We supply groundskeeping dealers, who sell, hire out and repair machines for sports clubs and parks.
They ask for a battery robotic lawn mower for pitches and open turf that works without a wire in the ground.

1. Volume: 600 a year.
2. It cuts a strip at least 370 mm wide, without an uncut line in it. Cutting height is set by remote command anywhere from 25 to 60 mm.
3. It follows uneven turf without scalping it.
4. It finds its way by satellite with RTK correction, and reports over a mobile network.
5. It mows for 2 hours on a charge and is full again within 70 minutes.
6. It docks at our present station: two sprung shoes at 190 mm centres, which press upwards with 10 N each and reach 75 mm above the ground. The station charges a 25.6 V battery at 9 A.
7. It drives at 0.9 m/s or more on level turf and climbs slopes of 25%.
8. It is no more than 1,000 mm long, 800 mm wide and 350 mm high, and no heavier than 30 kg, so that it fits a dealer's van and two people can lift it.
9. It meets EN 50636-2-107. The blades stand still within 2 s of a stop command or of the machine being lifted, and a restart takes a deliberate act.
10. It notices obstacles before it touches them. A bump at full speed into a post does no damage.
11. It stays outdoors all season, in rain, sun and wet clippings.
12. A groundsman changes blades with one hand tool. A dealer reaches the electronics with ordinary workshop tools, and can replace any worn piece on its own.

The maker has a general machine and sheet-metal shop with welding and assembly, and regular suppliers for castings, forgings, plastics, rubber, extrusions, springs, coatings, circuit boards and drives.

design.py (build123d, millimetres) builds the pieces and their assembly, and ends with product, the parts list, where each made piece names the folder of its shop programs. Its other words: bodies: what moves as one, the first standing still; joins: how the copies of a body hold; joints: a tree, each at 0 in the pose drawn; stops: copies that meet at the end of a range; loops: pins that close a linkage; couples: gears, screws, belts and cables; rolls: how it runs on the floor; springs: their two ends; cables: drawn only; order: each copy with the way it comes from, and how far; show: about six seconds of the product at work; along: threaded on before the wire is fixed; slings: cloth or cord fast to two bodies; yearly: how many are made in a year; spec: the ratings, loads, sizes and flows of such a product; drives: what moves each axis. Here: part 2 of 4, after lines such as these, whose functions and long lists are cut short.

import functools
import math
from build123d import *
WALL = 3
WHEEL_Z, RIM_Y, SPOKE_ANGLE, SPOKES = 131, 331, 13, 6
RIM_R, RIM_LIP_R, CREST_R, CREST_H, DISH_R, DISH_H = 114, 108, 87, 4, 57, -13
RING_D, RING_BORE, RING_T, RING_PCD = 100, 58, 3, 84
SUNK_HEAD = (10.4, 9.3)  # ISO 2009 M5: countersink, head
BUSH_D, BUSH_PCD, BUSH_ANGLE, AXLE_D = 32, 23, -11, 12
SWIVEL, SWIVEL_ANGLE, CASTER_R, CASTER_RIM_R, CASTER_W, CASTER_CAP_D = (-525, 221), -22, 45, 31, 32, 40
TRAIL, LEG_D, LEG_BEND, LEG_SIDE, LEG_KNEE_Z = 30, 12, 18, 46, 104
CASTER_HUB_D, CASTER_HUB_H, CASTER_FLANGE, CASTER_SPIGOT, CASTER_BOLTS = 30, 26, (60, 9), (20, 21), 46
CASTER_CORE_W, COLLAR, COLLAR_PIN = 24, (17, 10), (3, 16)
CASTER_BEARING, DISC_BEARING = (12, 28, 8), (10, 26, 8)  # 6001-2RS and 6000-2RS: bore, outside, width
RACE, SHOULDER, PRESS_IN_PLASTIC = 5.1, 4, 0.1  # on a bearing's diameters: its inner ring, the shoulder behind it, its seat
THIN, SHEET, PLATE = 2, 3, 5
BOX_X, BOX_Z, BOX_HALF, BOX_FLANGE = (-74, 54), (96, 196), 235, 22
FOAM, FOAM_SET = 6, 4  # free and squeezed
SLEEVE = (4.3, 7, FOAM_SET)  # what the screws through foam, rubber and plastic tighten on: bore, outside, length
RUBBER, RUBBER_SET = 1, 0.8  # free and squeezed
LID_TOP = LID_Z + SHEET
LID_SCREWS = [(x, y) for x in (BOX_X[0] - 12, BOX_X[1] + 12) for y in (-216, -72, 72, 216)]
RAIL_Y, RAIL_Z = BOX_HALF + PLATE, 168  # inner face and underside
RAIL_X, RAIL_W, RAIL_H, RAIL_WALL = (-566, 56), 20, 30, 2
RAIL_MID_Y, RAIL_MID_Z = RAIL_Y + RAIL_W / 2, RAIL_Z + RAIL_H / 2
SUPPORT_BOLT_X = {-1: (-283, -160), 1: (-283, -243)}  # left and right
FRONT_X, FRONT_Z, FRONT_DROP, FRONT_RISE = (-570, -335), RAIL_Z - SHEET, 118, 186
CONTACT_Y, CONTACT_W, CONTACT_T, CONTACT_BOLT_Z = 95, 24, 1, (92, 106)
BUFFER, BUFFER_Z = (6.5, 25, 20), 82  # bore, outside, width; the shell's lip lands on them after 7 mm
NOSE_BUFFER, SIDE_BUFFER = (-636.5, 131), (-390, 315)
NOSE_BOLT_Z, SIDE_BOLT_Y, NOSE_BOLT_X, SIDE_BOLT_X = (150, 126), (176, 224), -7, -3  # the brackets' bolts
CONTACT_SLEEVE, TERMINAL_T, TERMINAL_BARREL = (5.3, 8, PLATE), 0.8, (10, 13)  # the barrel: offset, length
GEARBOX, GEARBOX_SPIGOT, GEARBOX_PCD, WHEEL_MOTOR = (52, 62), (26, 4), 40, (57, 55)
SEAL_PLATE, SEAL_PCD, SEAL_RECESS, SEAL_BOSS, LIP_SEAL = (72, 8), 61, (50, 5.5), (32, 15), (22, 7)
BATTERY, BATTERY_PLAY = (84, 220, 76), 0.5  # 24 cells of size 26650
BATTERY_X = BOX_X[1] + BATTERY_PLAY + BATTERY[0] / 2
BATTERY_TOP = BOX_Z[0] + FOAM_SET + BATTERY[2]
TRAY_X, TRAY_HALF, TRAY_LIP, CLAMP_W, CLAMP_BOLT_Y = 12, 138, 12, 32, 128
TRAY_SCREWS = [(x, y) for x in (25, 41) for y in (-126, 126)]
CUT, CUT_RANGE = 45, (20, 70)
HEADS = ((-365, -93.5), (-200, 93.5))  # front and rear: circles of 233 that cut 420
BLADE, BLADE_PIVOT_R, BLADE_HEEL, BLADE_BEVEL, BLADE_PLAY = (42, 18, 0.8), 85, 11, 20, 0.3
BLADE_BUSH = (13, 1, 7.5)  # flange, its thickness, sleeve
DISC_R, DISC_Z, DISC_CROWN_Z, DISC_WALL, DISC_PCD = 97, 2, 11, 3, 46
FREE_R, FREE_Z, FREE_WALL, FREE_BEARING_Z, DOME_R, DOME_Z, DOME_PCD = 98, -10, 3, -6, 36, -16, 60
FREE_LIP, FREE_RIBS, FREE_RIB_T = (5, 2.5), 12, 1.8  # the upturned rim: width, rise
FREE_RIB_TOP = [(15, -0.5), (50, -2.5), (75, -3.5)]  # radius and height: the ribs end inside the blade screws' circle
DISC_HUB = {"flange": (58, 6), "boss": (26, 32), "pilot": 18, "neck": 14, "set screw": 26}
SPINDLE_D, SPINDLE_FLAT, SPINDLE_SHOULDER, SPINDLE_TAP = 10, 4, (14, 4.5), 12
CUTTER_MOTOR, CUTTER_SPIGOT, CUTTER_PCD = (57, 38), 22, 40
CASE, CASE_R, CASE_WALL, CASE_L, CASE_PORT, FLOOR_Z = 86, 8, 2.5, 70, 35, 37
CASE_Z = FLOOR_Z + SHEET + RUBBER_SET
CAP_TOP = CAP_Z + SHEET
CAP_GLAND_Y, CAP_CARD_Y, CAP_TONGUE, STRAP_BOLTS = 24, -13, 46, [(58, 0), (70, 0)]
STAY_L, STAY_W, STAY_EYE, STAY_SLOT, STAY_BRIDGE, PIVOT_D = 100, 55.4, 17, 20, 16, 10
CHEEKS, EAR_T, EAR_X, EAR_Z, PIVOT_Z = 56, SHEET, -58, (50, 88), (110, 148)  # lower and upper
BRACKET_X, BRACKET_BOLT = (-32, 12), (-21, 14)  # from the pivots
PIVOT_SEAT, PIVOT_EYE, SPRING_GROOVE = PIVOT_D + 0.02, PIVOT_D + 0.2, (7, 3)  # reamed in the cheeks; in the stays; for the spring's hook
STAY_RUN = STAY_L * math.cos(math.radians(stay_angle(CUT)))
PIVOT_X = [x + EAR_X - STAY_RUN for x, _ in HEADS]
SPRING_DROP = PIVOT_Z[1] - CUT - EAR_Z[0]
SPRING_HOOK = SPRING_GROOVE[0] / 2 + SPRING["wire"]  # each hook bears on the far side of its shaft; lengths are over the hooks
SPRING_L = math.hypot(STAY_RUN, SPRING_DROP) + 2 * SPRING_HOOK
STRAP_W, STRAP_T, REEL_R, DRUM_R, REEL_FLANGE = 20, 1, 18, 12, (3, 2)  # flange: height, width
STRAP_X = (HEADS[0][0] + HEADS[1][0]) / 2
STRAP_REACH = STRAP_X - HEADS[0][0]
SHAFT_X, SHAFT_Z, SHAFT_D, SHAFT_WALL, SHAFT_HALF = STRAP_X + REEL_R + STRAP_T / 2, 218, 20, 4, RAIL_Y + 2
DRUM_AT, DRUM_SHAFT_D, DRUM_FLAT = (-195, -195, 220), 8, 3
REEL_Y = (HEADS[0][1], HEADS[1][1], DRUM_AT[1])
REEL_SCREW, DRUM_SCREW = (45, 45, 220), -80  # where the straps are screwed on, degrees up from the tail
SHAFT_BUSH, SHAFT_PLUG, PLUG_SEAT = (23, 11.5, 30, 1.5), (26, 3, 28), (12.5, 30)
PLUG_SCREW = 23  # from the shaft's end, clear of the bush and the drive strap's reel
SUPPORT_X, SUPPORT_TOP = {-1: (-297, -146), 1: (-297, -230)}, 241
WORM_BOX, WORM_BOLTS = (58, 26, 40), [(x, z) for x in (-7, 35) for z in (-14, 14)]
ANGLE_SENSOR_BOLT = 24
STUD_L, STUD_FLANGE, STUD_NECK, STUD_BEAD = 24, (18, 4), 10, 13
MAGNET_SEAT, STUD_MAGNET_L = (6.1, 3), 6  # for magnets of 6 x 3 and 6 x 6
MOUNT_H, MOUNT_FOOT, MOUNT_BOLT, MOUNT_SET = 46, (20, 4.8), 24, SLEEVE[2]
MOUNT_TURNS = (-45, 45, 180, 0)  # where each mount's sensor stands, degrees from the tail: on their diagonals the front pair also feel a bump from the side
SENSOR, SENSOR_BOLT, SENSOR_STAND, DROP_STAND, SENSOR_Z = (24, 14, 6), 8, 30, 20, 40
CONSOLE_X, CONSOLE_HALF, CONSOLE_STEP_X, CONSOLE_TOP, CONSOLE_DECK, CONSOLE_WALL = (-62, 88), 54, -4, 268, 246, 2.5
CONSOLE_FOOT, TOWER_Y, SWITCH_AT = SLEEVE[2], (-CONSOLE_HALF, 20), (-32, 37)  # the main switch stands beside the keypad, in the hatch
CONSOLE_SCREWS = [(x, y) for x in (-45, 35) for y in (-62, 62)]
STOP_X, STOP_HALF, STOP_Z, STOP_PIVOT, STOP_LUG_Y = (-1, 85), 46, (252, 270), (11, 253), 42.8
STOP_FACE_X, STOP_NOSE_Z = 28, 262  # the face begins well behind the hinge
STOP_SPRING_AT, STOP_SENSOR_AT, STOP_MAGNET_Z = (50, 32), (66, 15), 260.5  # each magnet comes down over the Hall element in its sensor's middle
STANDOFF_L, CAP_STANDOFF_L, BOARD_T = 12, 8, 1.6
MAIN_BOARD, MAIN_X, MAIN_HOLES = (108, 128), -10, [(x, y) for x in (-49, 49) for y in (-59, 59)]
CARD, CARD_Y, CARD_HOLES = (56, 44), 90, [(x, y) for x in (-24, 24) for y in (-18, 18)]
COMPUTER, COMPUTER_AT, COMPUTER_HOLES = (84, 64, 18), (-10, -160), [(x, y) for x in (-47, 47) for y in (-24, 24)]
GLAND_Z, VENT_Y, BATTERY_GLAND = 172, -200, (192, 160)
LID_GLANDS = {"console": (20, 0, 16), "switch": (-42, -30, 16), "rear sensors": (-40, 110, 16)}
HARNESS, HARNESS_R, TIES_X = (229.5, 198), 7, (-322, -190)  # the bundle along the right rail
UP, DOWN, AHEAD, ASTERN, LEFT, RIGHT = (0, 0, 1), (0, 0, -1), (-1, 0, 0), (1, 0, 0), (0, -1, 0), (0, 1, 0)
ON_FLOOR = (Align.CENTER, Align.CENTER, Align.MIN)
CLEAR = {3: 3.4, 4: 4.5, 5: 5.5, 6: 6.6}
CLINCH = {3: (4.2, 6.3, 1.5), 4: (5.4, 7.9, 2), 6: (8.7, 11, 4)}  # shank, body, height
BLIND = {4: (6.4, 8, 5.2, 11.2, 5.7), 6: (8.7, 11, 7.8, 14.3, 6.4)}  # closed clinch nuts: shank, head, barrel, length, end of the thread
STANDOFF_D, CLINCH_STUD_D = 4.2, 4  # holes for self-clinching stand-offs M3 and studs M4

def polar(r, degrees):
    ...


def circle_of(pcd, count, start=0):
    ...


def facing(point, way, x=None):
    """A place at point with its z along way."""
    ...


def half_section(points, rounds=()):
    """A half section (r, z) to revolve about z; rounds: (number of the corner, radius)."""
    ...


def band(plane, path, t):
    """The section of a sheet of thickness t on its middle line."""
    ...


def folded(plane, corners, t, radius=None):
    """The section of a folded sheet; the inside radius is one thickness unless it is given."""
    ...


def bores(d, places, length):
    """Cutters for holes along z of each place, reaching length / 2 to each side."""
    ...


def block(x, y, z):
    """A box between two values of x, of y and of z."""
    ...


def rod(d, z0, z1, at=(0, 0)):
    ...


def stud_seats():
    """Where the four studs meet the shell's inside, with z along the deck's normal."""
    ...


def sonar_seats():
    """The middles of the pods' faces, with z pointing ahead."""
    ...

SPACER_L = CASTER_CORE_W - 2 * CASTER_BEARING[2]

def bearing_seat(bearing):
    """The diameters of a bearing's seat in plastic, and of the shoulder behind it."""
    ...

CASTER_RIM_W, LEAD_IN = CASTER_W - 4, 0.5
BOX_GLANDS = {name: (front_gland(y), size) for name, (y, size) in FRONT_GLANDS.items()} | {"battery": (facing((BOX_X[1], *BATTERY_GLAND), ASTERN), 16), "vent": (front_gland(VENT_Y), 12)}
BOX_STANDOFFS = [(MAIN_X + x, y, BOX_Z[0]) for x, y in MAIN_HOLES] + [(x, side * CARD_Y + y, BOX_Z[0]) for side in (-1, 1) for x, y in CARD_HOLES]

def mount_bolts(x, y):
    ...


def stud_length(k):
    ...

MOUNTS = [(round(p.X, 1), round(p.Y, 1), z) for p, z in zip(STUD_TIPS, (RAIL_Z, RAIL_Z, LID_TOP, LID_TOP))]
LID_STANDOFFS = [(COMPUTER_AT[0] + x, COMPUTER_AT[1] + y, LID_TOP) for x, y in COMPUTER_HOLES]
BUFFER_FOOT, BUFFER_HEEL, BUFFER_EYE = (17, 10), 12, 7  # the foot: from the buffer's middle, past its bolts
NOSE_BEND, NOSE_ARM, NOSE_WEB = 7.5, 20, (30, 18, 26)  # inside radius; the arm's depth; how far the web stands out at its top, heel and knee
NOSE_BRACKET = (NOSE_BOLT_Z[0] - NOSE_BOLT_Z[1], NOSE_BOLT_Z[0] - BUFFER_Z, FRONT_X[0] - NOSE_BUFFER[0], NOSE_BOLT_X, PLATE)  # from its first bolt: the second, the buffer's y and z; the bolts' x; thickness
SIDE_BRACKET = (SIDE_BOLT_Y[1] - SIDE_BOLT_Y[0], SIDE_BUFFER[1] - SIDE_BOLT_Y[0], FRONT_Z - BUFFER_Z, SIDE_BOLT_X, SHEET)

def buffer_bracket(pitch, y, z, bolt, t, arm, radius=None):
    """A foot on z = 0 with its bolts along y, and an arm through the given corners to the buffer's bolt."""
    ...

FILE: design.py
def make_nose_bracket():
    """Its arm drops from the front flange and reaches ahead under the shell's ledge, where it takes the bumps."""
    (pitch, y, z, *_), (top, heel, knee), past, eye, half = NOSE_BRACKET, NOSE_WEB, BUFFER_FOOT[1], BUFFER_EYE, NOSE_ARM / 2
    return buffer_bracket(*NOSE_BRACKET, [(pitch + past, heel), (y + half, knee), (y + half, z + eye), (y - half, z + eye), (y - half, z - 26), (-past, top)], NOSE_BEND)


def make_side_bracket():
    (_, y, z, *_), eye = SIDE_BRACKET, BUFFER_EYE
    return buffer_bracket(*SIDE_BRACKET, [(y - 14, z - eye), (y + eye, z - eye), (y + eye, z + eye), (y - 30, z + eye)])


def make_ring_terminal():
    """Its barrel stands up beside the nut."""
    aside, length = TERMINAL_BARREL
    with BuildPart() as part:
        add([rod(10, 0, TERMINAL_T), block((0, aside), (-2.5, 2.5), (0, TERMINAL_T)), rod(5.5, 0, length, (aside, 0))])
        add(rod(CONTACT_SLEEVE[0], 0, TERMINAL_T), mode=Mode.SUBTRACT)
    return part.part


def make_cable_tie():
    """Round the right rail and the harness; x and y are the machine's y and z."""
    with BuildSketch() as bundle:
        with BuildLine():
            Polyline([(RAIL_MID_Y + x * RAIL_W / 2, RAIL_MID_Z + y * RAIL_H / 2) for x, y in ((-1, -1), (1, -1), (1, 1))]
                     + [Vector(HARNESS) + polar(HARNESS_R + 0.5, angle) for angle in (80, 120, 160, 200)], close=True)
        make_face()
    with BuildPart() as part:
        with BuildSketch():
            add(offset(bundle.sketch, 1.2, mode=Mode.PRIVATE))
            with Locations((RAIL_MID_Y, RAIL_Z)):
                Rectangle(6, 5, align=(Align.CENTER, Align.MAX))
            add(bundle.sketch, mode=Mode.SUBTRACT)
        extrude(amount=2.4, both=True)
    return part.part


CLAMP_SCREWS = [(BATTERY_X, side * CLAMP_BOLT_Y) for side in (-1, 1)]


def make_battery_tray():
    floor, lip = BOX_Z[0] - SHEET / 2, BATTERY_X + BATTERY[0] / 2 + BATTERY_PLAY + SHEET / 2
    with BuildPart() as part:
        extrude(folded(Plane.XZ, [(TRAY_X, floor), (lip, floor), (lip, BOX_Z[0] + TRAY_LIP)], SHEET), TRAY_HALF, both=True)
        add(bores(CLEAR[4], [(*p, floor) for p in TRAY_SCREWS], 6) + bores(CLINCH[4][0], [(*p, floor) for p in CLAMP_SCREWS], 6), mode=Mode.SUBTRACT)
    return part.part


def make_battery_clamp():
    leg, foot, top = BATTERY[1] / 2 + BATTERY_PLAY + THIN / 2, BOX_Z[0] + THIN / 2, BATTERY_TOP + FOAM_SET + THIN / 2
    with BuildPart() as part:
        extrude(folded(Plane.YZ, [(-TRAY_HALF, foot), (-leg, foot), (-leg, top), (leg, top), (leg, foot), (TRAY_HALF, foot)], THIN), CLAMP_W / 2, both=True)
        add(bores(CLEAR[4], [(0, side * CLAMP_BOLT_Y, foot) for side in (-1, 1)], 6), mode=Mode.SUBTRACT)
    return part.part


def make_battery_pad():
    with BuildPart() as part:
        with BuildSketch():
            RectangleRounded(CLAMP_W, BATTERY[1] - 10, 3)
        extrude(amount=FOAM)
    return part.part


BATTERY_SOCKET, BATTERY_PLUG = (28, BATTERY[1] / 2, BATTERY_GLAND[1] - BOX_Z[0] - FOAM_SET), (4, 12, 44)  # the plug: its rim, the socket's end, its own end


def make_battery():
    with BuildPart() as part:
        Box(*BATTERY, align=ON_FLOOR)
        fillet(part.edges(), 4)
        add(facing(BATTERY_SOCKET, RIGHT) * rod(20, -1, BATTERY_PLUG[1]))
    return part.part


def make_battery_plug():
    rim, socket, end = BATTERY_PLUG
    with BuildPart() as part:
        revolve(half_section([(10, rim), (12.5, rim), (12.5, socket + 6), (10, socket + 8), (8, end), (0, end), (0, socket), (10, socket)]))
    return part.part


# ---------------------------------------------------------------- cutting heads
PORTS = [(x, y) for x in (-CASE_PORT, CASE_PORT) for y in (-CASE_PORT, CASE_PORT)]
PORT_TAP = 12


def case_room():
    """The inside of the case, with a rib in each corner for the screws."""
    with BuildSketch() as room:
        Rectangle(CASE - 2 * CASE_WALL, CASE - 2 * CASE_WALL)
        with Locations(*((x * 1.1, y * 1.1) for x, y in PORTS)):
            RectangleRounded(16, 16, 4.5, mode=Mode.SUBTRACT)
    return room.sketch


EAR_TIP = EAR_X - 10


def case_section(stock=0):
    """stock is left on the ears' inner faces."""
    with BuildSketch() as section:
        RectangleRounded(CASE, CASE, CASE_R)
        with Locations(*((EAR_TIP, side * (CHEEKS + EAR_T - stock) / 2) for side in (-1, 1))):
            Rectangle(27, EAR_T + stock, align=(Align.MIN, Align.CENTER))
        add(case_room(), mode=Mode.SUBTRACT)
    return section.sketch


def make_head_case():
    """An extrusion with two ears for the stays."""
    with BuildPart() as part:
        extrude(case_section(), CASE_L)
        add(bores(4, [(*p, z) for p in PORTS for z in (0, CASE_L)], 2 * PORT_TAP), mode=Mode.SUBTRACT)
        add(bores(PIVOT_SEAT, [facing((EAR_X, 0, z - CASE_Z), LEFT) for z in EAR_Z], CASE), mode=Mode.SUBTRACT)
    return part.part


def make_head_gasket():
    with BuildPart() as part:
        with BuildSketch():
            RectangleRounded(CASE, CASE, CASE_R)
            Rectangle(CASE - 10, 2 * CASE_PORT - 12, mode=Mode.SUBTRACT)
            Rectangle(2 * CASE_PORT - 12, CASE - 10, mode=Mode.SUBTRACT)
            fillet(vertices().filter_by(lambda v: max(abs(v.X), abs(v.Y)) < CASE / 2 - 1), 2)
            with Locations(*PORTS):
                Circle(CLEAR[4] / 2, mode=Mode.SUBTRACT)
        extrude(amount=RUBBER)
    return part.part


def make_motor_gasket():
    with BuildPart() as part:
        with BuildSketch():
            Circle(CUTTER_MOTOR[0] / 2)
            Circle(CUTTER_SPIGOT / 2 + 0.5, mode=Mode.SUBTRACT)
            with PolarLocations(CUTTER_PCD / 2, 4):
                Circle(CLEAR[4] / 2, mode=Mode.SUBTRACT)
        extrude(amount=RUBBER)
    return part.part


def make_head_floor():
    with BuildPart() as part:
        with BuildSketch():
            RectangleRounded(CASE, CASE, CASE_R)
            Circle(CUTTER_SPIGOT / 2 + 0.1, mode=Mode.SUBTRACT)
            with Locations(*PORTS, *circle_of(CUTTER_PCD, 4)):
                Circle(CLEAR[4] / 2, mode=Mode.SUBTRACT)
        extrude(amount=SHEET)
    return part.part


CAP_STANDOFFS = [(x, CAP_CARD_Y + y) for x, y in CARD_HOLES]


def make_head_cap():
    """Its tongue reaches under the height shaft: to the tail on the front head, to the nose on the rear one."""
    with BuildPart() as part:
        with BuildSketch() as plate:
            RectangleRounded(CASE, CASE, CASE_R)
            Rectangle(STRAP_REACH - 2, CAP_TONGUE, align=(Align.MIN, Align.CENTER))
            fillet(plate.vertices().filter_by(lambda v: v.X > 40 and abs(v.Y) < 30), 4)
        extrude(amount=SHEET)
        add(bores(CLEAR[4], PORTS, 8) + bores(STANDOFF_D, CAP_STANDOFFS, 8) + bores(16.2, [(0, CAP_GLAND_Y)], 8) + bores(CLINCH[4][0], STRAP_BOLTS, 8), mode=Mode.SUBTRACT)
    return part.part


def make_strap_clamp():
    """Drawn on the cap's own axes; its screws pass through the strap."""
    (near, _), (far, _) = STRAP_BOLTS
    with BuildPart() as part:
        with BuildSketch():
            with Locations(((near + far) / 2, 0)):
                RectangleRounded(far - near + 14, STRAP_W, 3)
            with Locations(*STRAP_BOLTS):
                Circle(CLEAR[4] / 2, mode=Mode.SUBTRACT)
        extrude(amount=THIN)
    return part.part


def make_cutter_motor():
    d, length = CUTTER_MOTOR
    with BuildPart() as part:
        add([rod(d, 0, length), rod(CUTTER_SPIGOT, 0, -SHEET)])
        chamfer(part.edges().sort_by(Axis.Z)[-1], 3)
        add([rod(SPINDLE_D + 0.06, -SHEET, length - 6), *(rod(4, 0, 8, at) for at in circle_of(CUTTER_PCD, 4))], mode=Mode.SUBTRACT)
    return part.part


HUB_Z = DISC_CROWN_Z + DISC_WALL
SPINDLE_END = HUB_Z + 2


def make_cutter_shaft():
    """The nose screw draws the hub against its shoulder; the set screw drives on its flat."""
    (shoulder, t), seat = SPINDLE_SHOULDER, DISC_HUB["boss"][1]
    with BuildPart() as part:
        add([rod(SPINDLE_D, SPINDLE_END, CASE_Z + CUTTER_MOTOR[1] - 6.1), rod(shoulder, seat, seat + t)])
        chamfer(part.edges().sort_by(Axis.Z)[0], 0.5)
        add([block((SPINDLE_FLAT, 10), (-10, 10), (SPINDLE_END, seat - 1)), rod(5, SPINDLE_END, SPINDLE_END + SPINDLE_TAP)], mode=Mode.SUBTRACT)
    return part.part


def make_disc_hub():
    (flange, t), (boss, top), pilot, neck, nose, bore = DISC_HUB["flange"], DISC_HUB["boss"], DISC_HUB["pilot"] / 2 - 0.05, DISC_HUB["neck"] / 2, DISC_BEARING[0] / 2, SPINDLE_D / 2 + 0.01
    low, seat, hole = FREE_BEARING_Z + 0.2, FREE_BEARING_Z + DISC_BEARING[2], CLEAR[5] / 2
    with BuildPart() as part:
        revolve(half_section([(hole, low), (nose - 0.4, low), (nose, low + 0.4), (nose, seat), (neck, seat), (neck, DISC_CROWN_Z - 1), (pilot - 0.5, DISC_CROWN_Z - 1), (pilot, DISC_CROWN_Z - 0.5), (pilot, HUB_Z),
                              (flange / 2, HUB_Z), (flange / 2, HUB_Z + t), (boss / 2, HUB_Z + t), (boss / 2, top), (bore + 0.5, top), (bore, top - 0.5), (bore, HUB_Z + 1), (hole, HUB_Z - 1)]))
        add(bores(4, [(*p, HUB_Z) for p in circle_of(DISC_PCD, 3, 60)], 20), mode=Mode.SUBTRACT)
        add(facing((0, 0, DISC_HUB["set screw"]), ASTERN) * rod(6, 0, boss), mode=Mode.SUBTRACT)
    return part.part


BLADE_SEAT, BLADE_BUSH_BORE = BLADE[2] + BLADE_PLAY, 5.2
BLADE_PIVOTS = circle_of(2 * BLADE_PIVOT_R, 3)


def make_blade_disc():
    low, crown, t = DISC_Z, DISC_CROWN_Z, DISC_WALL
    with BuildPart() as part:
        revolve(half_section([(DISC_HUB["pilot"] / 2, crown), (36, crown), (58, low), (DISC_R, low), (DISC_R - 0.15, crown - 2), (DISC_R - 2.8, crown - 2), (DISC_R - 3, low + t), (58.6, low + t), (36.6, crown + t), (DISC_HUB["pilot"] / 2, crown + t)]))
        with BuildSketch(Plane.YZ.offset(52)) as rib:
            Polygon((-1, low + t - 0.2), (1, low + t - 0.2), (0.9, crown - 3.5), (-0.9, crown - 3.5), align=None)
        with PolarLocations(0, 6):
            add(extrude(rib.sketch, DISC_R - 53.5, mode=Mode.PRIVATE))
        with Locations(*BLADE_PIVOTS):
            add(revolve(half_section([(0, BLADE_SEAT), (6, BLADE_SEAT), (6.4, low), (6.2, crown + 2), (0, crown + 2)]), mode=Mode.PRIVATE))
        add([rod(6, BLADE_SEAT, crown - 0.5, at) for at in BLADE_PIVOTS] + bores(CLEAR[4], [(*p, crown) for p in circle_of(DISC_PCD, 3, 60)], 10), mode=Mode.SUBTRACT)
    return part.part


def make_blade():
    length, width, t = BLADE
    with BuildPart() as part:
        with BuildSketch(Plane.YZ.offset(-BLADE_HEEL)):
            Trapezoid(width, t, BLADE_BEVEL, align=(Align.CENTER, Align.MIN))
        extrude(amount=length)
        Cylinder(BLADE_BUSH[2] / 2 + 0.15, 4, mode=Mode.SUBTRACT)
    return part.part


def make_blade_bush():
    flange, t, sleeve = BLADE_BUSH
    with BuildPart() as part:
        revolve(half_section([(BLADE_BUSH_BORE / 2, -BLADE_PLAY / 3 - t), (flange / 2, -BLADE_PLAY / 3 - t), (flange / 2, -BLADE_PLAY / 3), (sleeve / 2, -BLADE_PLAY / 3), (sleeve / 2, BLADE_SEAT), (BLADE_BUSH_BORE / 2, BLADE_SEAT)]))
    return part.part


FREE_ACCESS = 13  # holes to reach the blade screws


def make_free_disc():
    """A ribbed skid with an upturned rim."""
    (seat, shoulder), top, face, (lip, rise) = (d / 2 for d in bearing_seat(DISC_BEARING)), FREE_BEARING_Z + DISC_BEARING[2], FREE_Z + FREE_WALL, FREE_LIP
    (root, high), (end, _), half = FREE_RIB_TOP[0], FREE_RIB_TOP[-1], FREE_RIB_T / 2
    with BuildPart() as rib:
        with BuildSketch(Plane.YZ.offset(root)):
            Polygon((-half, face), (half, face), (half - 0.1, high), (0.1 - half, high), align=None)
        extrude(amount=FREE_R)
        with BuildSketch(Plane.XZ):
            Polygon((root, face), (end + 2, face), *FREE_RIB_TOP[::-1], align=None)
        extrude(amount=FREE_RIB_T, both=True, mode=Mode.INTERSECT)
    with BuildPart() as part:
        revolve(half_section([(seat + LEAD_IN, FREE_Z), (FREE_R - lip, FREE_Z), (FREE_R, FREE_Z + rise), (FREE_R - 0.06, face + rise), (FREE_R - lip, face), (seat + 3.2, face), (seat + 2.9, top + 2),
                              (shoulder, top + 2), (shoulder, top), (seat, top), (seat, FREE_BEARING_Z)]))
        with PolarLocations(0, FREE_RIBS, 180 / FREE_RIBS):
            add(rib.part)
        with Locations(*((*p, face) for p in circle_of(DOME_PCD, 3, 60))):
            Cone(3.3, 3.1, 6, align=ON_FLOOR)
        add([rod(2.3, FREE_Z, face + 6, at) for at in circle_of(DOME_PCD, 3, 60)] + bores(FREE_ACCESS, BLADE_PIVOTS, 30), mode=Mode.SUBTRACT)
    return part.part


DOME_WALL = 2


def make_dome():
    """It rides over bumps, and its collar holds the bearing in the free disc."""
    seat, flat, foot = DISC_BEARING[1] / 2, FREE_Z - DOME_WALL, DOME_PCD / 2 - 4
    with BuildPart() as part:
        with BuildSketch(Plane.XZ) as section:
            with BuildLine():
                Polyline((foot, flat), (DOME_R - 0.06, flat), (DOME_R, FREE_Z), (foot - 0.7, FREE_Z))
                TangentArc((0, DOME_Z + DOME_WALL), (foot - 0.7, FREE_Z), tangent=(1, 0))
                Line((0, DOME_Z + DOME_WALL), (0, DOME_Z))
                TangentArc((0, DOME_Z), (foot, flat), tangent=(1, 0))
            make_face()
            Polygon((seat - 2, DOME_Z + 2), (seat - 0.1, DOME_Z + 2), (seat - 0.3, FREE_BEARING_Z), (seat - 1.8, FREE_BEARING_Z), align=None)
        revolve(section.sketch)
        add(bores(3.2, [(*p, flat) for p in circle_of(DOME_PCD, 3, 60)], 6), mode=Mode.SUBTRACT)
    return part.part


def make_stay():
    """An H with an eye at each corner; the spring passes through its open ends."""
    eye, arm = STAY_EYE / 2, (STAY_W - STAY_SLOT) / 2
    with BuildPart() as part:
        with BuildSketch() as outline:
            with Locations((STAY_L / 2, 0)):
                Rectangle(STAY_L + 3 * eye, STAY_W)
            with Locations((-STAY_BRIDGE / 2, 0), (STAY_L + STAY_BRIDGE / 2, 0)):
                RectangleRounded(STAY_L, STAY_SLOT, 3, mode=Mode.SUBTRACT)
        extrude(amount=eye + 1, both=True, taper=0.6)
        with BuildSketch(Plane.XZ):
            with Locations((0, 0), (STAY_L, 0)):
                Circle(eye)
            Rectangle(STAY_L, 11, align=(Align.MIN, Align.CENTER))
        extrude(amount=STAY_W, both=True, mode=Mode.INTERSECT)
        with BuildSketch(Plane.XY.offset(1.5)) as pockets:
            with Locations(*((STAY_L / 2, side * (STAY_SLOT + arm) / 2) for side in (-1, 1))):
                RectangleRounded(STAY_L - STAY_EYE - 1, arm - 5, 2)
            with Locations((STAY_L / 2, 0)):
                Rectangle(STAY_BRIDGE - 5, STAY_W / 2)
        pocket = extrude(amount=6, taper=-1, mode=Mode.PRIVATE)
        add([pocket, pocket.mirror(Plane.XY)], mode=Mode.SUBTRACT)
        add(bores(PIVOT_EYE, [facing((x, 0, 0), LEFT) for x in (0, STAY_L)], 2 * STAY_W), mode=Mode.SUBTRACT)
    return part.part


PIVOT_TAP = 12


def make_stay_shaft():
    """It lies in the reamed holes of both cheeks, which set the disc level."""
    r, end, root, groove = PIVOT_D / 2, CHEEKS / 2 + SHEET - 0.05, *(size / 2 for size in SPRING_GROOVE)
    upper = [(root, groove), (r, groove), (r, end - 0.4), (r - 0.4, end), (3, end), (3, end - PIVOT_TAP), (0, end - PIVOT_TAP)]
    with BuildPart() as part:
        revolve(half_section(upper + [(r, -z) for r, z in upper[::-1]]))
    return part.part


def make_head_bracket():
    """Drawn about the frame's pivots, at their true heights."""
    cheek, web, low = (CHEEKS + SHEET) / 2, FRONT_Z - SHEET / 2, PIVOT_Z[0] - 12
    with BuildPart() as part:
        extrude(folded(Plane.YZ.offset(BRACKET_X[0]), [(-cheek, low), (-cheek, web), (cheek, web), (cheek, low)], SHEET), BRACKET_X[1] - BRACKET_X[0], dir=ASTERN)
        with BuildSketch(Plane.XZ) as side:
            Polygon((BRACKET_X[0], FRONT_Z), (BRACKET_X[0], PIVOT_Z[1] - 4), (-12, low), (BRACKET_X[1], low), (BRACKET_X[1], FRONT_Z), align=None)
            fillet(side.vertices().group_by(Axis.Y)[0], 8)
        extrude(amount=CHEEKS, both=True, mode=Mode.INTERSECT)
        add(bores(PIVOT_SEAT, [facing((0, 0, z), LEFT) for z in PIVOT_Z], 2 * CHEEKS) + bores(CLINCH[6][0], [(BRACKET_BOLT[0], side * BRACKET_BOLT[1], web) for side in (-1, 1)], 6), mode=Mode.SUBTRACT)
    return part.part


# ---------------------------------------------------------------- height drive
REEL_W = STRAP_W + 2


def make_reel():
    rise, t = REEL_FLANGE
    bore, half = SHAFT_D / 2 + 0.1, REEL_W / 2
    with BuildPart() as part:
        revolve(half_section([(bore, -half - t), (REEL_R + rise, -half - t), (REEL_R + rise, -half), (REEL_R, -half), (REEL_R, half), (REEL_R + rise, half), (REEL_R + rise, half + t), (bore, half + t)]))
        add(facing((0, 0, 0), ASTERN) * rod(CLEAR[4], 0, 30), mode=Mode.SUBTRACT)
    return part.part


def make_drum():
    """One hole takes the strap's screw, the one opposite a set screw on the shaft's flat."""
    rise, t = REEL_FLANGE
    bore, half = DRUM_SHAFT_D / 2 + 0.01, REEL_W / 2
    with BuildPart() as part:
        revolve(half_section([(bore, -half - t), (DRUM_R + rise, -half - t), (DRUM_R + rise, -half), (DRUM_R, -half), (DRUM_R, half), (DRUM_R + rise, half), (DRUM_R + rise, half + t), (bore, half + t)]))
        add(bores(4, [facing((0, 0, 0), ASTERN)], 40), mode=Mode.SUBTRACT)
    return part.part


def reel_place(y, angle):
    """On the height shaft's own axes, with x at the strap's screw."""
    return facing((0, y, 0), LEFT) * Rot(0, 0, angle)


def make_height_shaft():
    with BuildPart() as part:
        with BuildSketch(Plane.XZ):
            Circle(SHAFT_D / 2)
            Circle(SHAFT_D / 2 - SHAFT_WALL, mode=Mode.SUBTRACT)
        extrude(amount=SHAFT_HALF, both=True)
        add(bores(PLUG_SEAT[0], [facing((0, y, 0), LEFT) for y in (-SHAFT_HALF, SHAFT_HALF)], 2 * PLUG_SEAT[1]), mode=Mode.SUBTRACT)
        add([facing((0, side * (SHAFT_HALF - PLUG_SCREW), 0), UP) * rod(CLEAR[4], 0, 20) for side in (-1, 1)], mode=Mode.SUBTRACT)
        add([reel_place(y, a) * facing((0, 0, 0), ASTERN) * rod(4, 0, 20) for y, a in zip(REEL_Y, REEL_SCREW)], mode=Mode.SUBTRACT)
    return part.part


def make_shaft_plug():
    """It locates the shaft endwise and is held by a cross screw, so that the reels and bushes can come off; the right one holds the angle sensor's magnet."""
    (d, t, length), spigot = SHAFT_PLUG, PLUG_SEAT[0] / 2 - 0.025
    with BuildPart() as part:
        revolve(half_section([(0, -length), (spigot - 0.6, -length), (spigot, 1 - length), (spigot, 0), (d / 2, 0), (d / 2, t), (0, t)]))
        add(rod(MAGNET_SEAT[0], t, t - MAGNET_SEAT[1]), mode=Mode.SUBTRACT)
        add(bores(4, [facing((0, 0, -PLUG_SCREW), RIGHT)], 20), mode=Mode.SUBTRACT)
    return part.part


def make_shaft_support(side):
    """Drawn flat: x as on the machine, y up from the ground. The left one carries the motor, the right one the sensor."""
    x0, x1 = SUPPORT_X[side]
    with BuildPart() as part:
        with BuildSketch():
            with Locations(((x0 + x1) / 2, (RAIL_Z + 1 + SUPPORT_TOP) / 2)):
                RectangleRounded(x1 - x0, SUPPORT_TOP - RAIL_Z - 1, 6)
        extrude(amount=SHEET)
        add(bores(SHAFT_BUSH[0], [(SHAFT_X, SHAFT_Z)], 8) + bores(CLINCH[6][0], [(x, RAIL_MID_Z) for x in SUPPORT_BOLT_X[side]], 8), mode=Mode.SUBTRACT)
        if side < 0:
            add(bores(CLEAR[4], [(DRUM_AT[0] + x, DRUM_AT[2] + z) for x, z in WORM_BOLTS], 8), mode=Mode.SUBTRACT)
        else:
            add(bores(3, [(SHAFT_X + k * ANGLE_SENSOR_BOLT, SHAFT_Z) for k in (-1, 1)], 8), mode=Mode.SUBTRACT)
    return part.part


def make_height_motor():
    """Worm gearmotor, with its back at y = 0 and its shaft on the y axis."""
    length, depth, height = WORM_BOX
    with BuildPart() as part:
        add(block((-15, length - 15), (0, depth), (-height / 2, height / 2)))
        fillet(part.edges().filter_by(Axis.Y), 4)
        add(facing((length - 15, 16, 2), ASTERN) * rod(31, 0, 50))
        add([facing((0, depth, 0), RIGHT) * rod(DRUM_SHAFT_D + 0.06, 0, -20), *(facing((x, 0, z), RIGHT) * rod(4, 0, 8) for x, z in WORM_BOLTS)], mode=Mode.SUBTRACT)
    return part.part


def make_height_motor_shaft():
    """Drawn about the drum's middle."""
    with BuildPart() as part:
        add(rod(DRUM_SHAFT_D, -11, DRUM_AT[1] + RAIL_Y - SHEET - WORM_BOX[1] + 19.9))
        add(block((-DRUM_FLAT, -10), (-10, 10), (-11, 11)), mode=Mode.SUBTRACT)
    return part.part


def make_angle_sensor():
    with BuildPart() as part:
        with BuildSketch():
            SlotCenterToCenter(2 * ANGLE_SENSOR_BOLT, 10)
        extrude(amount=3)
        add(rod(38, 0, 13))
        add([rod(32, 0, 6.5), *bores(CLEAR[3], circle_of(2 * ANGLE_SENSOR_BOLT, 2), 8)], mode=Mode.SUBTRACT)
    return part.part


STRAP_TAIL, STRAP_FOLD = 8, 3  # past a screw; radius at the clamp


def on_reel(centre, r, angle):
    x, z = polar(r + STRAP_T / 2, angle)
    return centre[0] + x, centre[1] + z


def webbing(path, holes):
    with BuildPart() as part:
        extrude(band(Plane.XZ, path, STRAP_T), STRAP_W / 2, both=True)
        add(bores(CLEAR[4], holes, 4), mode=Mode.SUBTRACT)
    return part.part


def strap_hole(centre, r, angle):
    (x, z), (dx, dz) = on_reel(centre, r, angle), polar(1, angle)
    return facing((x, 0, z), (dx, 0, dz), RIGHT)


def make_lift_strap(way):
    """From its screw on the reel down to the clamp on the head's tongue, which comes from the side that way gives."""
    centre, end, z = (SHAFT_X, SHAFT_Z), REEL_SCREW[0] - math.degrees(STRAP_TAIL / REEL_R), CUT + CAP_TOP + STRAP_T / 2
    bolts = [(STRAP_X + way * (STRAP_REACH - x), 0, z) for x, _ in STRAP_BOLTS]
    with BuildLine() as path:
        ThreePointArc(on_reel(centre, REEL_R, end), on_reel(centre, REEL_R, 90), on_reel(centre, REEL_R, 180))
        FilletPolyline((STRAP_X, SHAFT_Z), (STRAP_X, z), (bolts[0][0] + way * 10, z), radius=STRAP_FOLD + STRAP_T / 2)
    return webbing(path.wire(), [strap_hole(centre, REEL_R, REEL_SCREW[0]), *bolts])


def make_drive_strap():
    reel, drum = (SHAFT_X, SHAFT_Z), (DRUM_AT[0], DRUM_AT[2])
    dx, dz = drum[0] - reel[0], drum[1] - reel[1]
    leave = math.degrees(math.atan2(dz, dx) + math.acos((REEL_R - DRUM_R) / math.hypot(dx, dz)))
    with BuildLine() as path:
        ThreePointArc(on_reel(reel, REEL_R, REEL_SCREW[2] + math.degrees(STRAP_TAIL / REEL_R)), on_reel(reel, REEL_R, 150), on_reel(reel, REEL_R, leave))
        Line(on_reel(reel, REEL_R, leave), on_reel(drum, DRUM_R, leave))
        ThreePointArc(on_reel(drum, DRUM_R, leave), on_reel(drum, DRUM_R, 0), on_reel(drum, DRUM_R, DRUM_SCREW - math.degrees(STRAP_TAIL / DRUM_R)))
    return webbing(path.wire(), [strap_hole(reel, REEL_R, REEL_SCREW[2]), strap_hole(drum, DRUM_R, DRUM_SCREW)])


# ---------------------------------------------------------------- shell mounts
STUD_TAP = 10


def stud_head(grow=0):
    """The bead that snaps into a mount, from the neck to the tip, about its middle."""
    neck, bead = STUD_NECK / 2 + grow, STUD_BEAD / 2 + grow
    return [(neck, 3), (bead, 0.5), (bead, -0.5), (neck - 0.5, -5)]


def make_stud(length):
    (flange, t), head = STUD_FLANGE, [(r, z - length) for r, z in stud_head()]
    tip = head[-1][1]
    with BuildPart() as part:
        revolve(half_section([(2.5, 0), (flange / 2, 0), (flange / 2, -t), (STUD_NECK / 2, -t), *head, (0, tip), (0, -STUD_TAP), (2.5, -STUD_TAP)]))
        add(rod(MAGNET_SEAT[0], tip, tip + STUD_MAGNET_L), mode=Mode.SUBTRACT)
    return part.part


MOUNT_NECK = 12.5


def make_mount():
    """A hollow rubber column with a socket; it sways when the shell is struck."""
    (foot, t), h, socket = MOUNT_FOOT, MOUNT_H, [(r, z + MOUNT_H) for r, z in stud_head(0.1)]
    with BuildPart() as part:
        with BuildSketch():
            Circle(foot)
            SlotCenterToCenter(2 * MOUNT_BOLT, 14, rotation=90)
        extrude(amount=t)
        revolve(half_section([(0, t), (MOUNT_NECK, t), (10.5, h + 8), (0, h + 8)]))
        revolve(half_section([(0, h + 8), (8, h + 8), (socket[0][0], h + 5), *socket[:3], (socket[3][0] - 0.3, h - 6), (0, h - 6)]), mode=Mode.SUBTRACT)
        revolve(half_section([(0, 0), (8, 0), (6, h - 12), (0, h - 10)]), mode=Mode.SUBTRACT)
        add(bores(SLEEVE[1] + 0.2, mount_bolts(0, 0), 12), mode=Mode.SUBTRACT)
    return part.part


def sensor_bracket(stand, back, window, bolt, d):
    """A foot with a window, between two bolts of size d, and an upright that holds a sensor."""
    half = bolt + d + 3
    with BuildPart() as part:
        extrude(folded(Plane.XZ, [(-back, THIN / 2), (stand + THIN / 2, THIN / 2), (stand + THIN / 2, SENSOR_Z + 9)], THIN), half, both=True)
        with BuildSketch(Plane.YZ.offset(stand - 1)):
            for side in (-1, 1):
                Polygon((side * half, 12), (side * 40, 12), (side * 40, 60), (side * 14, 60), (side * 14, SENSOR_Z - 8), align=None)
        extrude(amount=4, dir=ASTERN, mode=Mode.SUBTRACT)
        add(bores(window, [(0, 0)], 6) + bores(CLEAR[d], [(0, -bolt), (0, bolt)], 6), mode=Mode.SUBTRACT)
        add(bores(CLINCH[3][0], [facing((stand, side * SENSOR_BOLT, SENSOR_Z), AHEAD) for side in (-1, 1)], 6), mode=Mode.SUBTRACT)
    return part.part


def make_mount_bracket():
    """It clamps a mount's foot and holds the sensor level with the stud's magnet."""
    return sensor_bracket(SENSOR_STAND, MOUNT_FOOT[0], 2 * MOUNT_NECK + 2, MOUNT_BOLT, 4)


def make_drop_bracket():
    """It lies under a caster hub's screws and holds the sensor level with the magnet in the leg."""
    return sensor_bracket(DROP_STAND, 16, CASTER_SPIGOT[0] + 0.5, CASTER_BOLTS / 2, 6)


def make_sensor():
    with BuildPart() as part:
        with BuildSketch():
            RectangleRounded(*SENSOR[:2], 2)
        extrude(amount=SENSOR[2])
        add(bores(3.2, circle_of(2 * SENSOR_BOLT, 2), 20), mode=Mode.SUBTRACT)
    return part.part


SONAR_D, SONAR_L = 50, 26


def make_sonar():
    with BuildPart() as part:
        revolve(half_section([(0, 1), (19, 1), (20, 2), (SONAR_D / 2 - 1, 2), (SONAR_D / 2, 0), (21.5, 0), (21.5, -12), (15, -14), (15, -SONAR_L), (0, -SONAR_L)]))
    return part.part


# ---------------------------------------------------------------- console
CONSOLE_DRAFT, STOP_PIN_D, STOP_PIN_SEAT = 1.5, 4, 3.97
STOP_SENSORS = [(STOP_SENSOR_AT[0], side * STOP_SENSOR_AT[1]) for side in (-1, 1)]
STOP_SPRINGS = [(STOP_SPRING_AT[0], side * STOP_SPRING_AT[1]) for side in (-1, 1)]
STOP_SENSOR_SCREWS = [(x, y + side * SENSOR_BOLT) for x, y in STOP_SENSORS for side in (-1, 1)]
KEYPAD, KEYPAD_AT = (46, 60, 1), (-33, sum(TOWER_Y) / 2)

CONSOLE_HOLES = [(*KEYPAD_AT, CONSOLE_TOP, 8), (42, 0, CONSOLE_DECK, 12), (*SWITCH_AT, CONSOLE_DECK, 12.2)]  # the keypad's lead, the sensors' leads, the main switch


def tub(x, y, z, inset):
    """A drafted block with rounded corners and edges, drawn in by inset."""
    with BuildPart() as part:
        with BuildSketch(Plane.XY.offset(z[0])), Locations((sum(x) / 2, sum(y) / 2)):
            RectangleRounded(x[1] - x[0] - 2 * inset, y[1] - y[0] - 2 * inset, 7 - inset)
        extrude(amount=z[1] - z[0] - inset, taper=CONSOLE_DRAFT)
        fillet(part.edges().group_by(Axis.Z)[-1], 3.5 - inset)
    return part.part


def console_body(inset):
    return [tub(CONSOLE_X, (-CONSOLE_HALF, CONSOLE_HALF), (LID_TOP, CONSOLE_DECK), inset), tub((CONSOLE_X[0], CONSOLE_STEP_X), TOWER_Y, (LID_TOP, CONSOLE_TOP), inset)]


def stop_body(inset):
    """The low nose over the hinge, and the raised face."""
    return [tub((x, STOP_X[1]), (-STOP_HALF, STOP_HALF), (CONSOLE_DECK, z), inset) for x, z in ((STOP_X[0], STOP_NOSE_Z), (STOP_FACE_X, STOP_Z[1]))]


def console_moulding():
    under = CONSOLE_DECK - CONSOLE_WALL
    with BuildPart() as part:
        add(console_body(0))
        with BuildSketch(Plane.XY.offset(LID_TOP)), Locations(*((x, 0) for x, _ in CONSOLE_SCREWS[::2])):
            SlotCenterToCenter(2 * CONSOLE_SCREWS[1][1], 14, rotation=90)
        extrude(amount=CONSOLE_FOOT, taper=CONSOLE_DRAFT)
        add(console_body(CONSOLE_WALL), mode=Mode.SUBTRACT)
        with BuildSketch(Plane.XY.offset(CONSOLE_DECK)), Locations(*((STOP_PIVOT[0], side * (STOP_LUG_Y - 1.8)) for side in (-1, 1))):
            Rectangle(11, 3.6)
        extrude(amount=STOP_PIVOT[1] + 4.5 - CONSOLE_DECK, taper=0.6)
        with Locations(*((*p, CONSOLE_DECK) for p in STOP_SPRINGS)):
            Cone(2.1, 1.9, 5, align=ON_FLOOR)
        with Locations(*((*p, under - 4) for p in STOP_SENSOR_SCREWS)):
            Cone(2.8, 3, 4, align=ON_FLOOR)
        add([rod(2.3, under - 4, CONSOLE_DECK, at) for at in STOP_SENSOR_SCREWS] + [rod(d, z - CONSOLE_WALL, z, (x, y)) for x, y, z, d in CONSOLE_HOLES], mode=Mode.SUBTRACT)
        add([Solid.make_cone(SLEEVE[1] / 2 + 0.1, SLEEVE[1] / 2 + 0.15, CONSOLE_FOOT, Plane((*p, LID_TOP))) for p in CONSOLE_SCREWS], mode=Mode.SUBTRACT)
    return part.part


STOP_AXIS = facing((STOP_PIVOT[0], 0, STOP_PIVOT[1]), LEFT)
STOP_HEM = [(STOP_X[0] + 3, CONSOLE_DECK), (STOP_X[0] + 30, STOP_Z[0])]  # the slant of the button's lower edge


def make_console():
    with BuildPart() as part:
        add(console_moulding())
        add(bores(STOP_PIN_SEAT, [STOP_AXIS], 2 * STOP_HALF), mode=Mode.SUBTRACT)
    return part.part


def stop_button_moulding():
    """A hinged cap: its front wall stands on the console when it is up, its rear wall when it is pressed."""
    ceiling = STOP_Z[1] - CONSOLE_WALL
    with BuildPart() as part:
        add(stop_body(0))
        add(stop_body(CONSOLE_WALL), mode=Mode.SUBTRACT)
        with BuildSketch(Plane.XZ):
            Polygon(STOP_HEM[0], (STOP_HEM[0][0], CONSOLE_DECK - 1), (STOP_X[1] + 1, CONSOLE_DECK - 1), (STOP_X[1] + 1, STOP_Z[0]), STOP_HEM[1], align=None)
        extrude(amount=STOP_HALF + 1, both=True, mode=Mode.SUBTRACT)
        with Locations(*((*p, ceiling - 5) for p in STOP_SPRINGS)):
            Cone(1.9, 2.1, 5, align=ON_FLOOR)
        with Locations(*((*p, STOP_MAGNET_Z) for p in STOP_SENSORS)):
            Cone(4.7, 4.9, ceiling - STOP_MAGNET_Z, align=ON_FLOOR)
        add([rod(MAGNET_SEAT[0], STOP_MAGNET_Z, STOP_MAGNET_Z + MAGNET_SEAT[1], at) for at in STOP_SENSORS] + [rod(4, STOP_MAGNET_Z, ceiling, at) for at in STOP_SENSORS], mode=Mode.SUBTRACT)
    return part.part


def make_stop_button():
    with BuildPart() as part:
        add(stop_button_moulding())
        add(bores(STOP_PIN_D + 0.2, [STOP_AXIS], 3 * STOP_HALF), mode=Mode.SUBTRACT)
    return part.part


def make_stop_pin():
    with BuildPart() as part:
        Cylinder(STOP_PIN_D / 2, 2 * STOP_HALF + 6)
        chamfer(part.edges().filter_by(GeomType.CIRCLE), 0.4)
    return part.part


def make_keypad():
    """Six keys, and the status lamp's window."""
    with BuildPart() as part:
        with BuildSketch():
            RectangleRounded(*KEYPAD[:2], 4)
        extrude(amount=KEYPAD[2])
        with BuildSketch(Plane.XY.offset(KEYPAD[2])):
            Circle(2.5)
            with GridLocations(24, 19, 2, 3):
                Circle(6)
        extrude(amount=0.4)
    return part.part


# ---------------------------------------------------------------- electrics
def make_board(size, holes):
    with BuildPart() as part:
        with BuildSketch():
            RectangleRounded(*size, 3)
            with Locations(*holes):
                Circle(1.6, mode=Mode.SUBTRACT)
        extrude(amount=BOARD_T)
    return part.part


def make_computer():
    with BuildPart() as part:
        with BuildSketch():
            RectangleRounded(COMPUTER[0] + 20, COMPUTER[1], 4)
        extrude(amount=2)
        Box(*COMPUTER, align=ON_FLOOR)
        add(bores(CLEAR[3], COMPUTER_HOLES, 6), mode=Mode.SUBTRACT)
    return part.part


def make_antenna():
    with BuildPart() as part:
        revolve(half_section([(0, -10), (8, -10), (8, 0), (40, 0), (39, 14), (26, 30), (0, 30)], [(4, 10), (5, 14)]))
    return part.part


def make_main_switch():
    """Its panel face is at z = 0; the toggle stands in a rubber cap."""
    with BuildPart() as part:
        add([block((-14, 14), (-8, 8), (-CONSOLE_WALL - 20, -CONSOLE_WALL)), rod(12, -CONSOLE_WALL, 8)])
        revolve(half_section([(0, 8), (4.5, 8), (3, 26), (0, 26)], [(2, 2)]))
    return part.part


def make_socket():
    """M12 panel socket, eight poles, keyed."""
    with BuildPart() as part:
        add([rod(18, -SHEET - 5, -SHEET), rod(12, -SHEET, 14), rod(10, -SHEET - 12, -SHEET)])
    return part.part


def make_plug():
    with BuildPart() as part:
        revolve(half_section([(6, 6), (8, 6), (8, 18), (7, 19), (6, 30), (0, 30), (0, 14), (6, 14)]))
    return part.part


# ---------------------------------------------------------------- standard parts
@functools.cache
def screw(kind, d, length):
    """ISO 4762 cap, ISO 7380 button, ISO 4017 hexagon, DIN 6921 flange, ISO 2009 slotted countersunk, cross pan and ISO 4026 set screws."""
    key = {3: 2.5, 4: 3, 5: 4, 6: 5}.get(d, 2) if kind == "cap" else {3: 2, 4: 2.5, 5: 3, 6: 4}.get(d, 2) if kind == "button" else d / 2
    with BuildPart() as part:
        add(rod(d, -length, 0))
        chamfer(part.edges().sort_by(Axis.Z)[0], 0.12 * d)
        if kind == "cap":
            top = d
            add(rod({3: 5.5, 4: 7, 5: 8.5, 6: 10}[d], 0, top))
        elif kind == "button":
            top, r = 0.55 * d, {3: 2.85, 4: 3.8, 5: 4.75, 6: 5.25}[d]
            revolve(half_section([(0, 0), (r, 0), (r, 0.15 * top), (0.8 * r, 0.65 * top), (0.45 * r, top), (0, top)]))
        elif kind == "hexagon":
            with BuildSketch():
                RegularPolygon({5: 4, 6: 5}[d], 6, major_radius=False)
            extrude(amount={5: 3.5, 6: 4}[d])
        elif kind == "flange":
            add(rod(14, 0, 1.2))
            with BuildSketch():
                RegularPolygon(5, 6, major_radius=False)
            extrude(amount=6.6)
        elif kind == "slotted":
            sink, r = (size / 2 for size in SUNK_HEAD)
            revolve(half_section([(0, 0), (r, 0), (r, r - sink), (d / 2, d / 2 - sink), (0, d / 2 - sink)]))
            add(block((-r, r), (-0.6, 0.6), (-1.3, 0)), mode=Mode.SUBTRACT)
        elif kind == "cross":
            top, r = 2.4, 2.75
            revolve(half_section([(0, 0), (r, 0), (r, top), (0, top)], [(2, top / 2)]))
            add([block((-1.4, 1.4), (-0.3, 0.3), (1, top)).rotate(Axis.Z, a) for a in (0, 90)], mode=Mode.SUBTRACT)
        else:
            top = 0
        if kind in ("cap", "button", "set"):
            with BuildSketch(Plane.XY.offset(top)):
                RegularPolygon(key / 2, 6, major_radius=False)
            extrude(amount=-0.35 * d if kind == "button" else -0.5 * d, mode=Mode.SUBTRACT)
    return part.part


@functools.cache
def ring(bore, outside, height, z=0):
    """Washers, bearing rings, seals, inserts, sleeves and coil springs."""
    with BuildPart() as part:
        add(rod(outside, z, z + height))
        if bore:
            add(rod(bore, z, z + height), mode=Mode.SUBTRACT)
    return part.part


@functools.cache
def nut(d, flats, height):
    with BuildPart() as part:
        with BuildSketch():
            RegularPolygon(flats / 2, 6, major_radius=False)
            Circle(d / 2, mode=Mode.SUBTRACT)
        extrude(amount=height)
    return part.part


def lock_nut(d):
    flats, height, top, crown = {4: (7, 3.2, 5, 5.6), 5: (8, 4.7, 6.2, 6.4), 6: (10, 5.2, 7, 8)}[d]
    with BuildPart() as part:
        add(nut(d, flats, height))
        revolve(half_section([(d / 2, height), (0.47 * flats, height), (crown / 2, top), (d / 2, top)]))
    return part.part


STANDOFF_TAP, BLIND_SHANK = {STANDOFF_L: 5, CAP_STANDOFF_L: 4}, 1.4


def blind_standoff(length=STANDOFF_L):
    with BuildPart() as part:
        add(rod(STANDOFF_D + 0.06, 0, length))
        add(rod(3, length, length - STANDOFF_TAP[length]), mode=Mode.SUBTRACT)
    return part.part


def blind_nut(d):
    shank, head, barrel, length, end = BLIND[d]
    with BuildPart() as part:
        add([rod(shank + 0.06, -BLIND_SHANK, 0), rod(head, 0, length / 3), rod(barrel, 0, length)])
        add(rod(d, -BLIND_SHANK, end), mode=Mode.SUBTRACT)
    return part.part


def bearing_ring(bearing, outer):
    bore, outside, width = bearing
    return ring(bore + RACE + 0.2, outside, width) if outer else ring(bore, bore + RACE, width)


def make_vent():
    with BuildPart() as part:
        add([nut(5, 17, 3.5), rod(12, -8, 0), rod(16, 3.5, 7)])
    return part.part


@functools.cache
def clinch_nut(d):
    shank, body, height = CLINCH[d]
    with BuildPart() as part:
        add([rod(body, 0, height), rod(shank, -0.9, 0)])
        add(rod(d, -1, height), mode=Mode.SUBTRACT)
    return part.part


GLAND = {20: (24, 26, 29, 13), 16: (19, 21.2, 25, 10), 12: (15, 16.7, 22, 6.5)}  # flats, cap, height, bore
SENSOR_WAYS = circle_of(7.2, 5, -90)  # in the front sensor gland


def gland(d, *cables):
    """Drawn tight, with its insert closed round the cables: (x, y, diameter) of each."""
    flats, cap, top, bore = GLAND[d]
    with BuildPart() as part:
        add(nut(bore, flats, 3.5))
        revolve(half_section([(bore / 2, -8), (d / 2, -8), (d / 2, 5.5), (cap / 2, 5.5), (cap / 2, top - 6), (0.36 * cap, top), (0, top), (0, top - 12), (bore / 2, top - 12)]))
        add([rod(across, 0, top, (x, y)) for x, y, across in cables], mode=Mode.SUBTRACT)
    return part.part


# ---------------------------------------------------------------- where each copy stands: left before right, front head before rear head
SIDES = (-1, 1)
HOME = [Location()]
FLIP = Rot(180, 0, 0)
SQUEEZE = (FOAM - FOAM_SET) / 2


def up(z):
    return Pos(0, 0, z)


def each(parents, *places):
    return [parent * place for parent in parents for place in places]


def spots(points, z, way=UP):
    return [facing((*p[:2], z), way) for p in points]


def outward(x, y, z, side, way=1):
    return facing((x, side * y, z), (0, side * way, 0))


WHEELS = [outward(0, RIM_Y, WHEEL_Z, s) * Rot(0, 0, SPOKE_ANGLE) for s in SIDES]
BUSHES = each(WHEELS, up(DISH_H + RING_T) * Rot(0, 0, BUSH_ANGLE - SPOKE_ANGLE))
MOTORS = [outward(0, BOX_HALF, WHEEL_Z, s) * Rot(0, 0, 90 + 90 * s) for s in SIDES]
SEAL_PLATES = each(MOTORS, up(PLATE + RUBBER_SET))
SWIVELS = [Pos(SWIVEL[0], s * SWIVEL[1], 0) * Rot(0, 0, SWIVEL_ANGLE) for s in SIDES]
CASTERS = each(SWIVELS, facing((TRAIL, 0, CASTER_R), LEFT))
CASTER_HUBS = [Pos(SWIVEL[0], s * SWIVEL[1], FRONT_Z) for s in SIDES]
CASTER_BEARINGS = each(CASTERS, up(-CASTER_CORE_W / 2), up(SPACER_L / 2))
SPINDLES = [Pos(x, y, CUT) for x, y in HEADS]
CAPS = [at * Rot(0, 0, turn) for at, turn in zip(SPINDLES, (0, 180))]
DISCS = [at * Rot(0, 0, turn) for at, turn in zip(SPINDLES, (0, 30))]
BLADES = each(DISCS, *(Rot(0, 0, a) * Pos(BLADE_PIVOT_R, 0, 0) for a in (0, 120, 240)))
FRAME_PIVOTS = [(x, y, z) for x, (_, y) in zip(PIVOT_X, HEADS) for z in PIVOT_Z]
HEAD_PIVOTS = [(x + EAR_X, y, CUT + z) for x, y in HEADS for z in EAR_Z]
SPRING_WAY = Vector(STAY_RUN, 0, -SPRING_DROP).normalized()
SPRING_ENDS = [[Vector(FRAME_PIVOTS[2 * k + 1]) + SPRING_WAY * (run - SPRING_HOOK) for run in (0, SPRING_L)] for k in (0, 1)]
SHAFT = Pos(SHAFT_X, 0, SHAFT_Z)
REELS = [SHAFT * reel_place(y, a) for y, a in zip(REEL_Y, REEL_SCREW)]
DRUM = facing(DRUM_AT, LEFT) * Rot(0, 0, DRUM_SCREW)
MOUNT_PLACES = [Pos(*p) * Rot(0, 0, turn) for p, turn in zip(MOUNTS, MOUNT_TURNS)]
MOUNT_SENSORS = each(MOUNT_PLACES, facing((SENSOR_STAND, 0, MOUNT_SET + SENSOR_Z), AHEAD))
DROP_BRACKETS = [at * up(SHEET) * Rot(0, 0, -90 * s) for at, s in zip(CASTER_HUBS, SIDES)]
DROP_SENSORS = each(DROP_BRACKETS, facing((DROP_STAND, 0, SENSOR_Z), AHEAD))
SENSORS = MOUNT_SENSORS + DROP_SENSORS
NOSE_BRACKETS = [facing((FRONT_X[0], s * NOSE_BUFFER[1], NOSE_BOLT_Z[0]), AHEAD) for s in SIDES]
SIDE_BRACKETS = [facing((SIDE_BUFFER[0], s * SIDE_BOLT_Y[0], FRONT_Z), DOWN, (-s, 0, 0)) for s in SIDES]
BUFFER_BRACKETS = [(at, sizes) for places, sizes in ((NOSE_BRACKETS, NOSE_BRACKET), (SIDE_BRACKETS, SIDE_BRACKET)) for at in places]
BUFFERS = [at * facing((BUFFER[2] / 2, y, z), AHEAD) for at, (_, y, z, *_) in BUFFER_BRACKETS]
SEATS = [seat.location for seat in stud_seats()]
SONARS = [seat.location for seat in sonar_seats()]
MAIN = Pos(MAIN_X, 0, BOX_Z[0] + STANDOFF_L)
CARDS = [Pos(0, s * CARD_Y, BOX_Z[0] + STANDOFF_L) * Rot(0, 0, 90 - 90 * s) for s in SIDES] + each(CAPS, Pos(0, CAP_CARD_Y, CAP_TOP - CAP_STANDOFF_L) * FLIP)
CAP_GLANDS = each(CAPS, Pos(0, CAP_GLAND_Y, CAP_TOP))
GLANDS = {name: at for name, (at, _) in BOX_GLANDS.items()} | {name: Pos(x, y, LID_TOP) for name, (x, y, _) in LID_GLANDS.items()} | dict(zip(("front cap", "rear cap"), CAP_GLANDS))
GLAND_KINDS = {"Head gland": ["front head", "rear head", "front cap", "rear cap"], "Battery gland": ["battery"], "Charge gland": ["charge"], "Front sensor gland": ["sensors"],
               "Rear sensor gland": ["rear sensors"], "Console gland": ["console"], "Switch gland": ["switch"], "Small gland": ["sonars", "height"], "Vent": ["vent"]}
GLAND_SIZES = {name: BOX_GLANDS[name][1] if name in BOX_GLANDS else 16 for name in GLANDS}
GLAND_NUTS = {kind: [name for name in GLANDS if GLAND_SIZES[name] == size] for kind, size in (("Gland nut", 16), ("Small gland nut", 12), ("Large gland nut", 20))}
RAILS = [Pos(0, s * RAIL_MID_Y, RAIL_MID_Z) for s in SIDES]
CONTACT_BACKS = [facing((FRONT_X[0], s * CONTACT_Y, z), ASTERN) for s in SIDES for z in CONTACT_BOLT_Z]
CONTACT_WASHERS = [at * up(TERMINAL_T * (k % 2)) for k, at in enumerate(CONTACT_BACKS)]
BATTERY_AT = Pos(BATTERY_X, 0, BOX_Z[0] + FOAM_SET)

AT = {
    "Shell": HOME, "Sonar": SONARS, "Sonar nut": each(SONARS, up(-WALL) * FLIP), "Shell stud": SEATS[:3], "Short shell stud": SEATS[3:],
    "Stud magnet": [at * up(-stud_length(k) - 5) for k, at in enumerate(SEATS)], "Stud washer": each(SEATS, up(WALL)), "Stud screw": each(SEATS, up(WALL + 1.2)),
    "Shell mount": MOUNT_PLACES, "Mount bracket": each(MOUNT_PLACES, up(MOUNT_SET)), "Mount stud": each(MOUNT_PLACES, *spots(mount_bolts(0, 0), -SHEET)),
    "Mount sleeve": each(MOUNT_PLACES, *spots(mount_bolts(0, 0), 0)), "Mount nut": each(MOUNT_PLACES, *spots(mount_bolts(0, 0), MOUNT_SET + THIN)),
    "Lift and collision sensor": SENSORS, "Sensor screw": each(SENSORS, *spots(circle_of(2 * SENSOR_BOLT, 2), SENSOR[2])), "Sensor nut": each(SENSORS, *spots(circle_of(2 * SENSOR_BOLT, 2), -THIN, DOWN)),

    "Rear wheel": WHEELS, "Tyre": WHEELS, "Wheel ring": each(WHEELS, up(DISH_H)), "Wheel hub": WHEELS,
    "Wheel screw": each(WHEELS, *(Pos(*p, DISH_H + RING_T) * Rot(0, 0, 35 * k) for k, p in enumerate(circle_of(RING_PCD, SPOKES)))),
    "Clamping bush": BUSHES, "Bush screw": each(BUSHES, *spots(circle_of(BUSH_PCD, 4), -4)),
    "Wheel gearmotor": MOTORS, "Wheel gearmotor shaft": MOTORS, "Gearmotor screw": each(MOTORS, *spots(circle_of(GEARBOX_PCD, 4, 45), PLATE)),
    "Seal gasket": each(MOTORS, up(PLATE - 0.1)), "Seal plate": SEAL_PLATES, "Lip seal": each(SEAL_PLATES, up(SEAL_RECESS[1])),
    "Seal plate screw": each(SEAL_PLATES, *spots(circle_of(SEAL_PCD, 4, 45), SEAL_PLATE[1])),

    "Electrical box": HOME, "Motor support": [facing((0, y, WHEEL_Z), LEFT) for y in (-BOX_HALF, RAIL_Y)], "Box lid": HOME, "Lid gasket": [up(BOX_Z[1] - SQUEEZE)], "Lid sleeve": spots(LID_SCREWS, BOX_Z[1]),
    "Lid nut": spots(LID_SCREWS, BOX_Z[1] - THIN, DOWN), "Lid screw": spots(LID_SCREWS, LID_TOP), "Tray nut": spots(TRAY_SCREWS, BOX_Z[0] + THIN), "Tray screw": spots(TRAY_SCREWS, BOX_Z[0] - SHEET, DOWN),
    "Box stand-off": spots(BOX_STANDOFFS, BOX_Z[0]), "Lid stand-off": spots(LID_STANDOFFS, LID_TOP, DOWN), "Cap stand-off": each(CAPS, *spots(CAP_STANDOFFS, CAP_TOP, DOWN)),
    "Main board": [MAIN], "Drive card": CARDS, "Board screw": spots(BOX_STANDOFFS, BOX_Z[0] + STANDOFF_L + BOARD_T), "Card screw": each(CARDS[2:], *spots(CARD_HOLES, BOARD_T)),
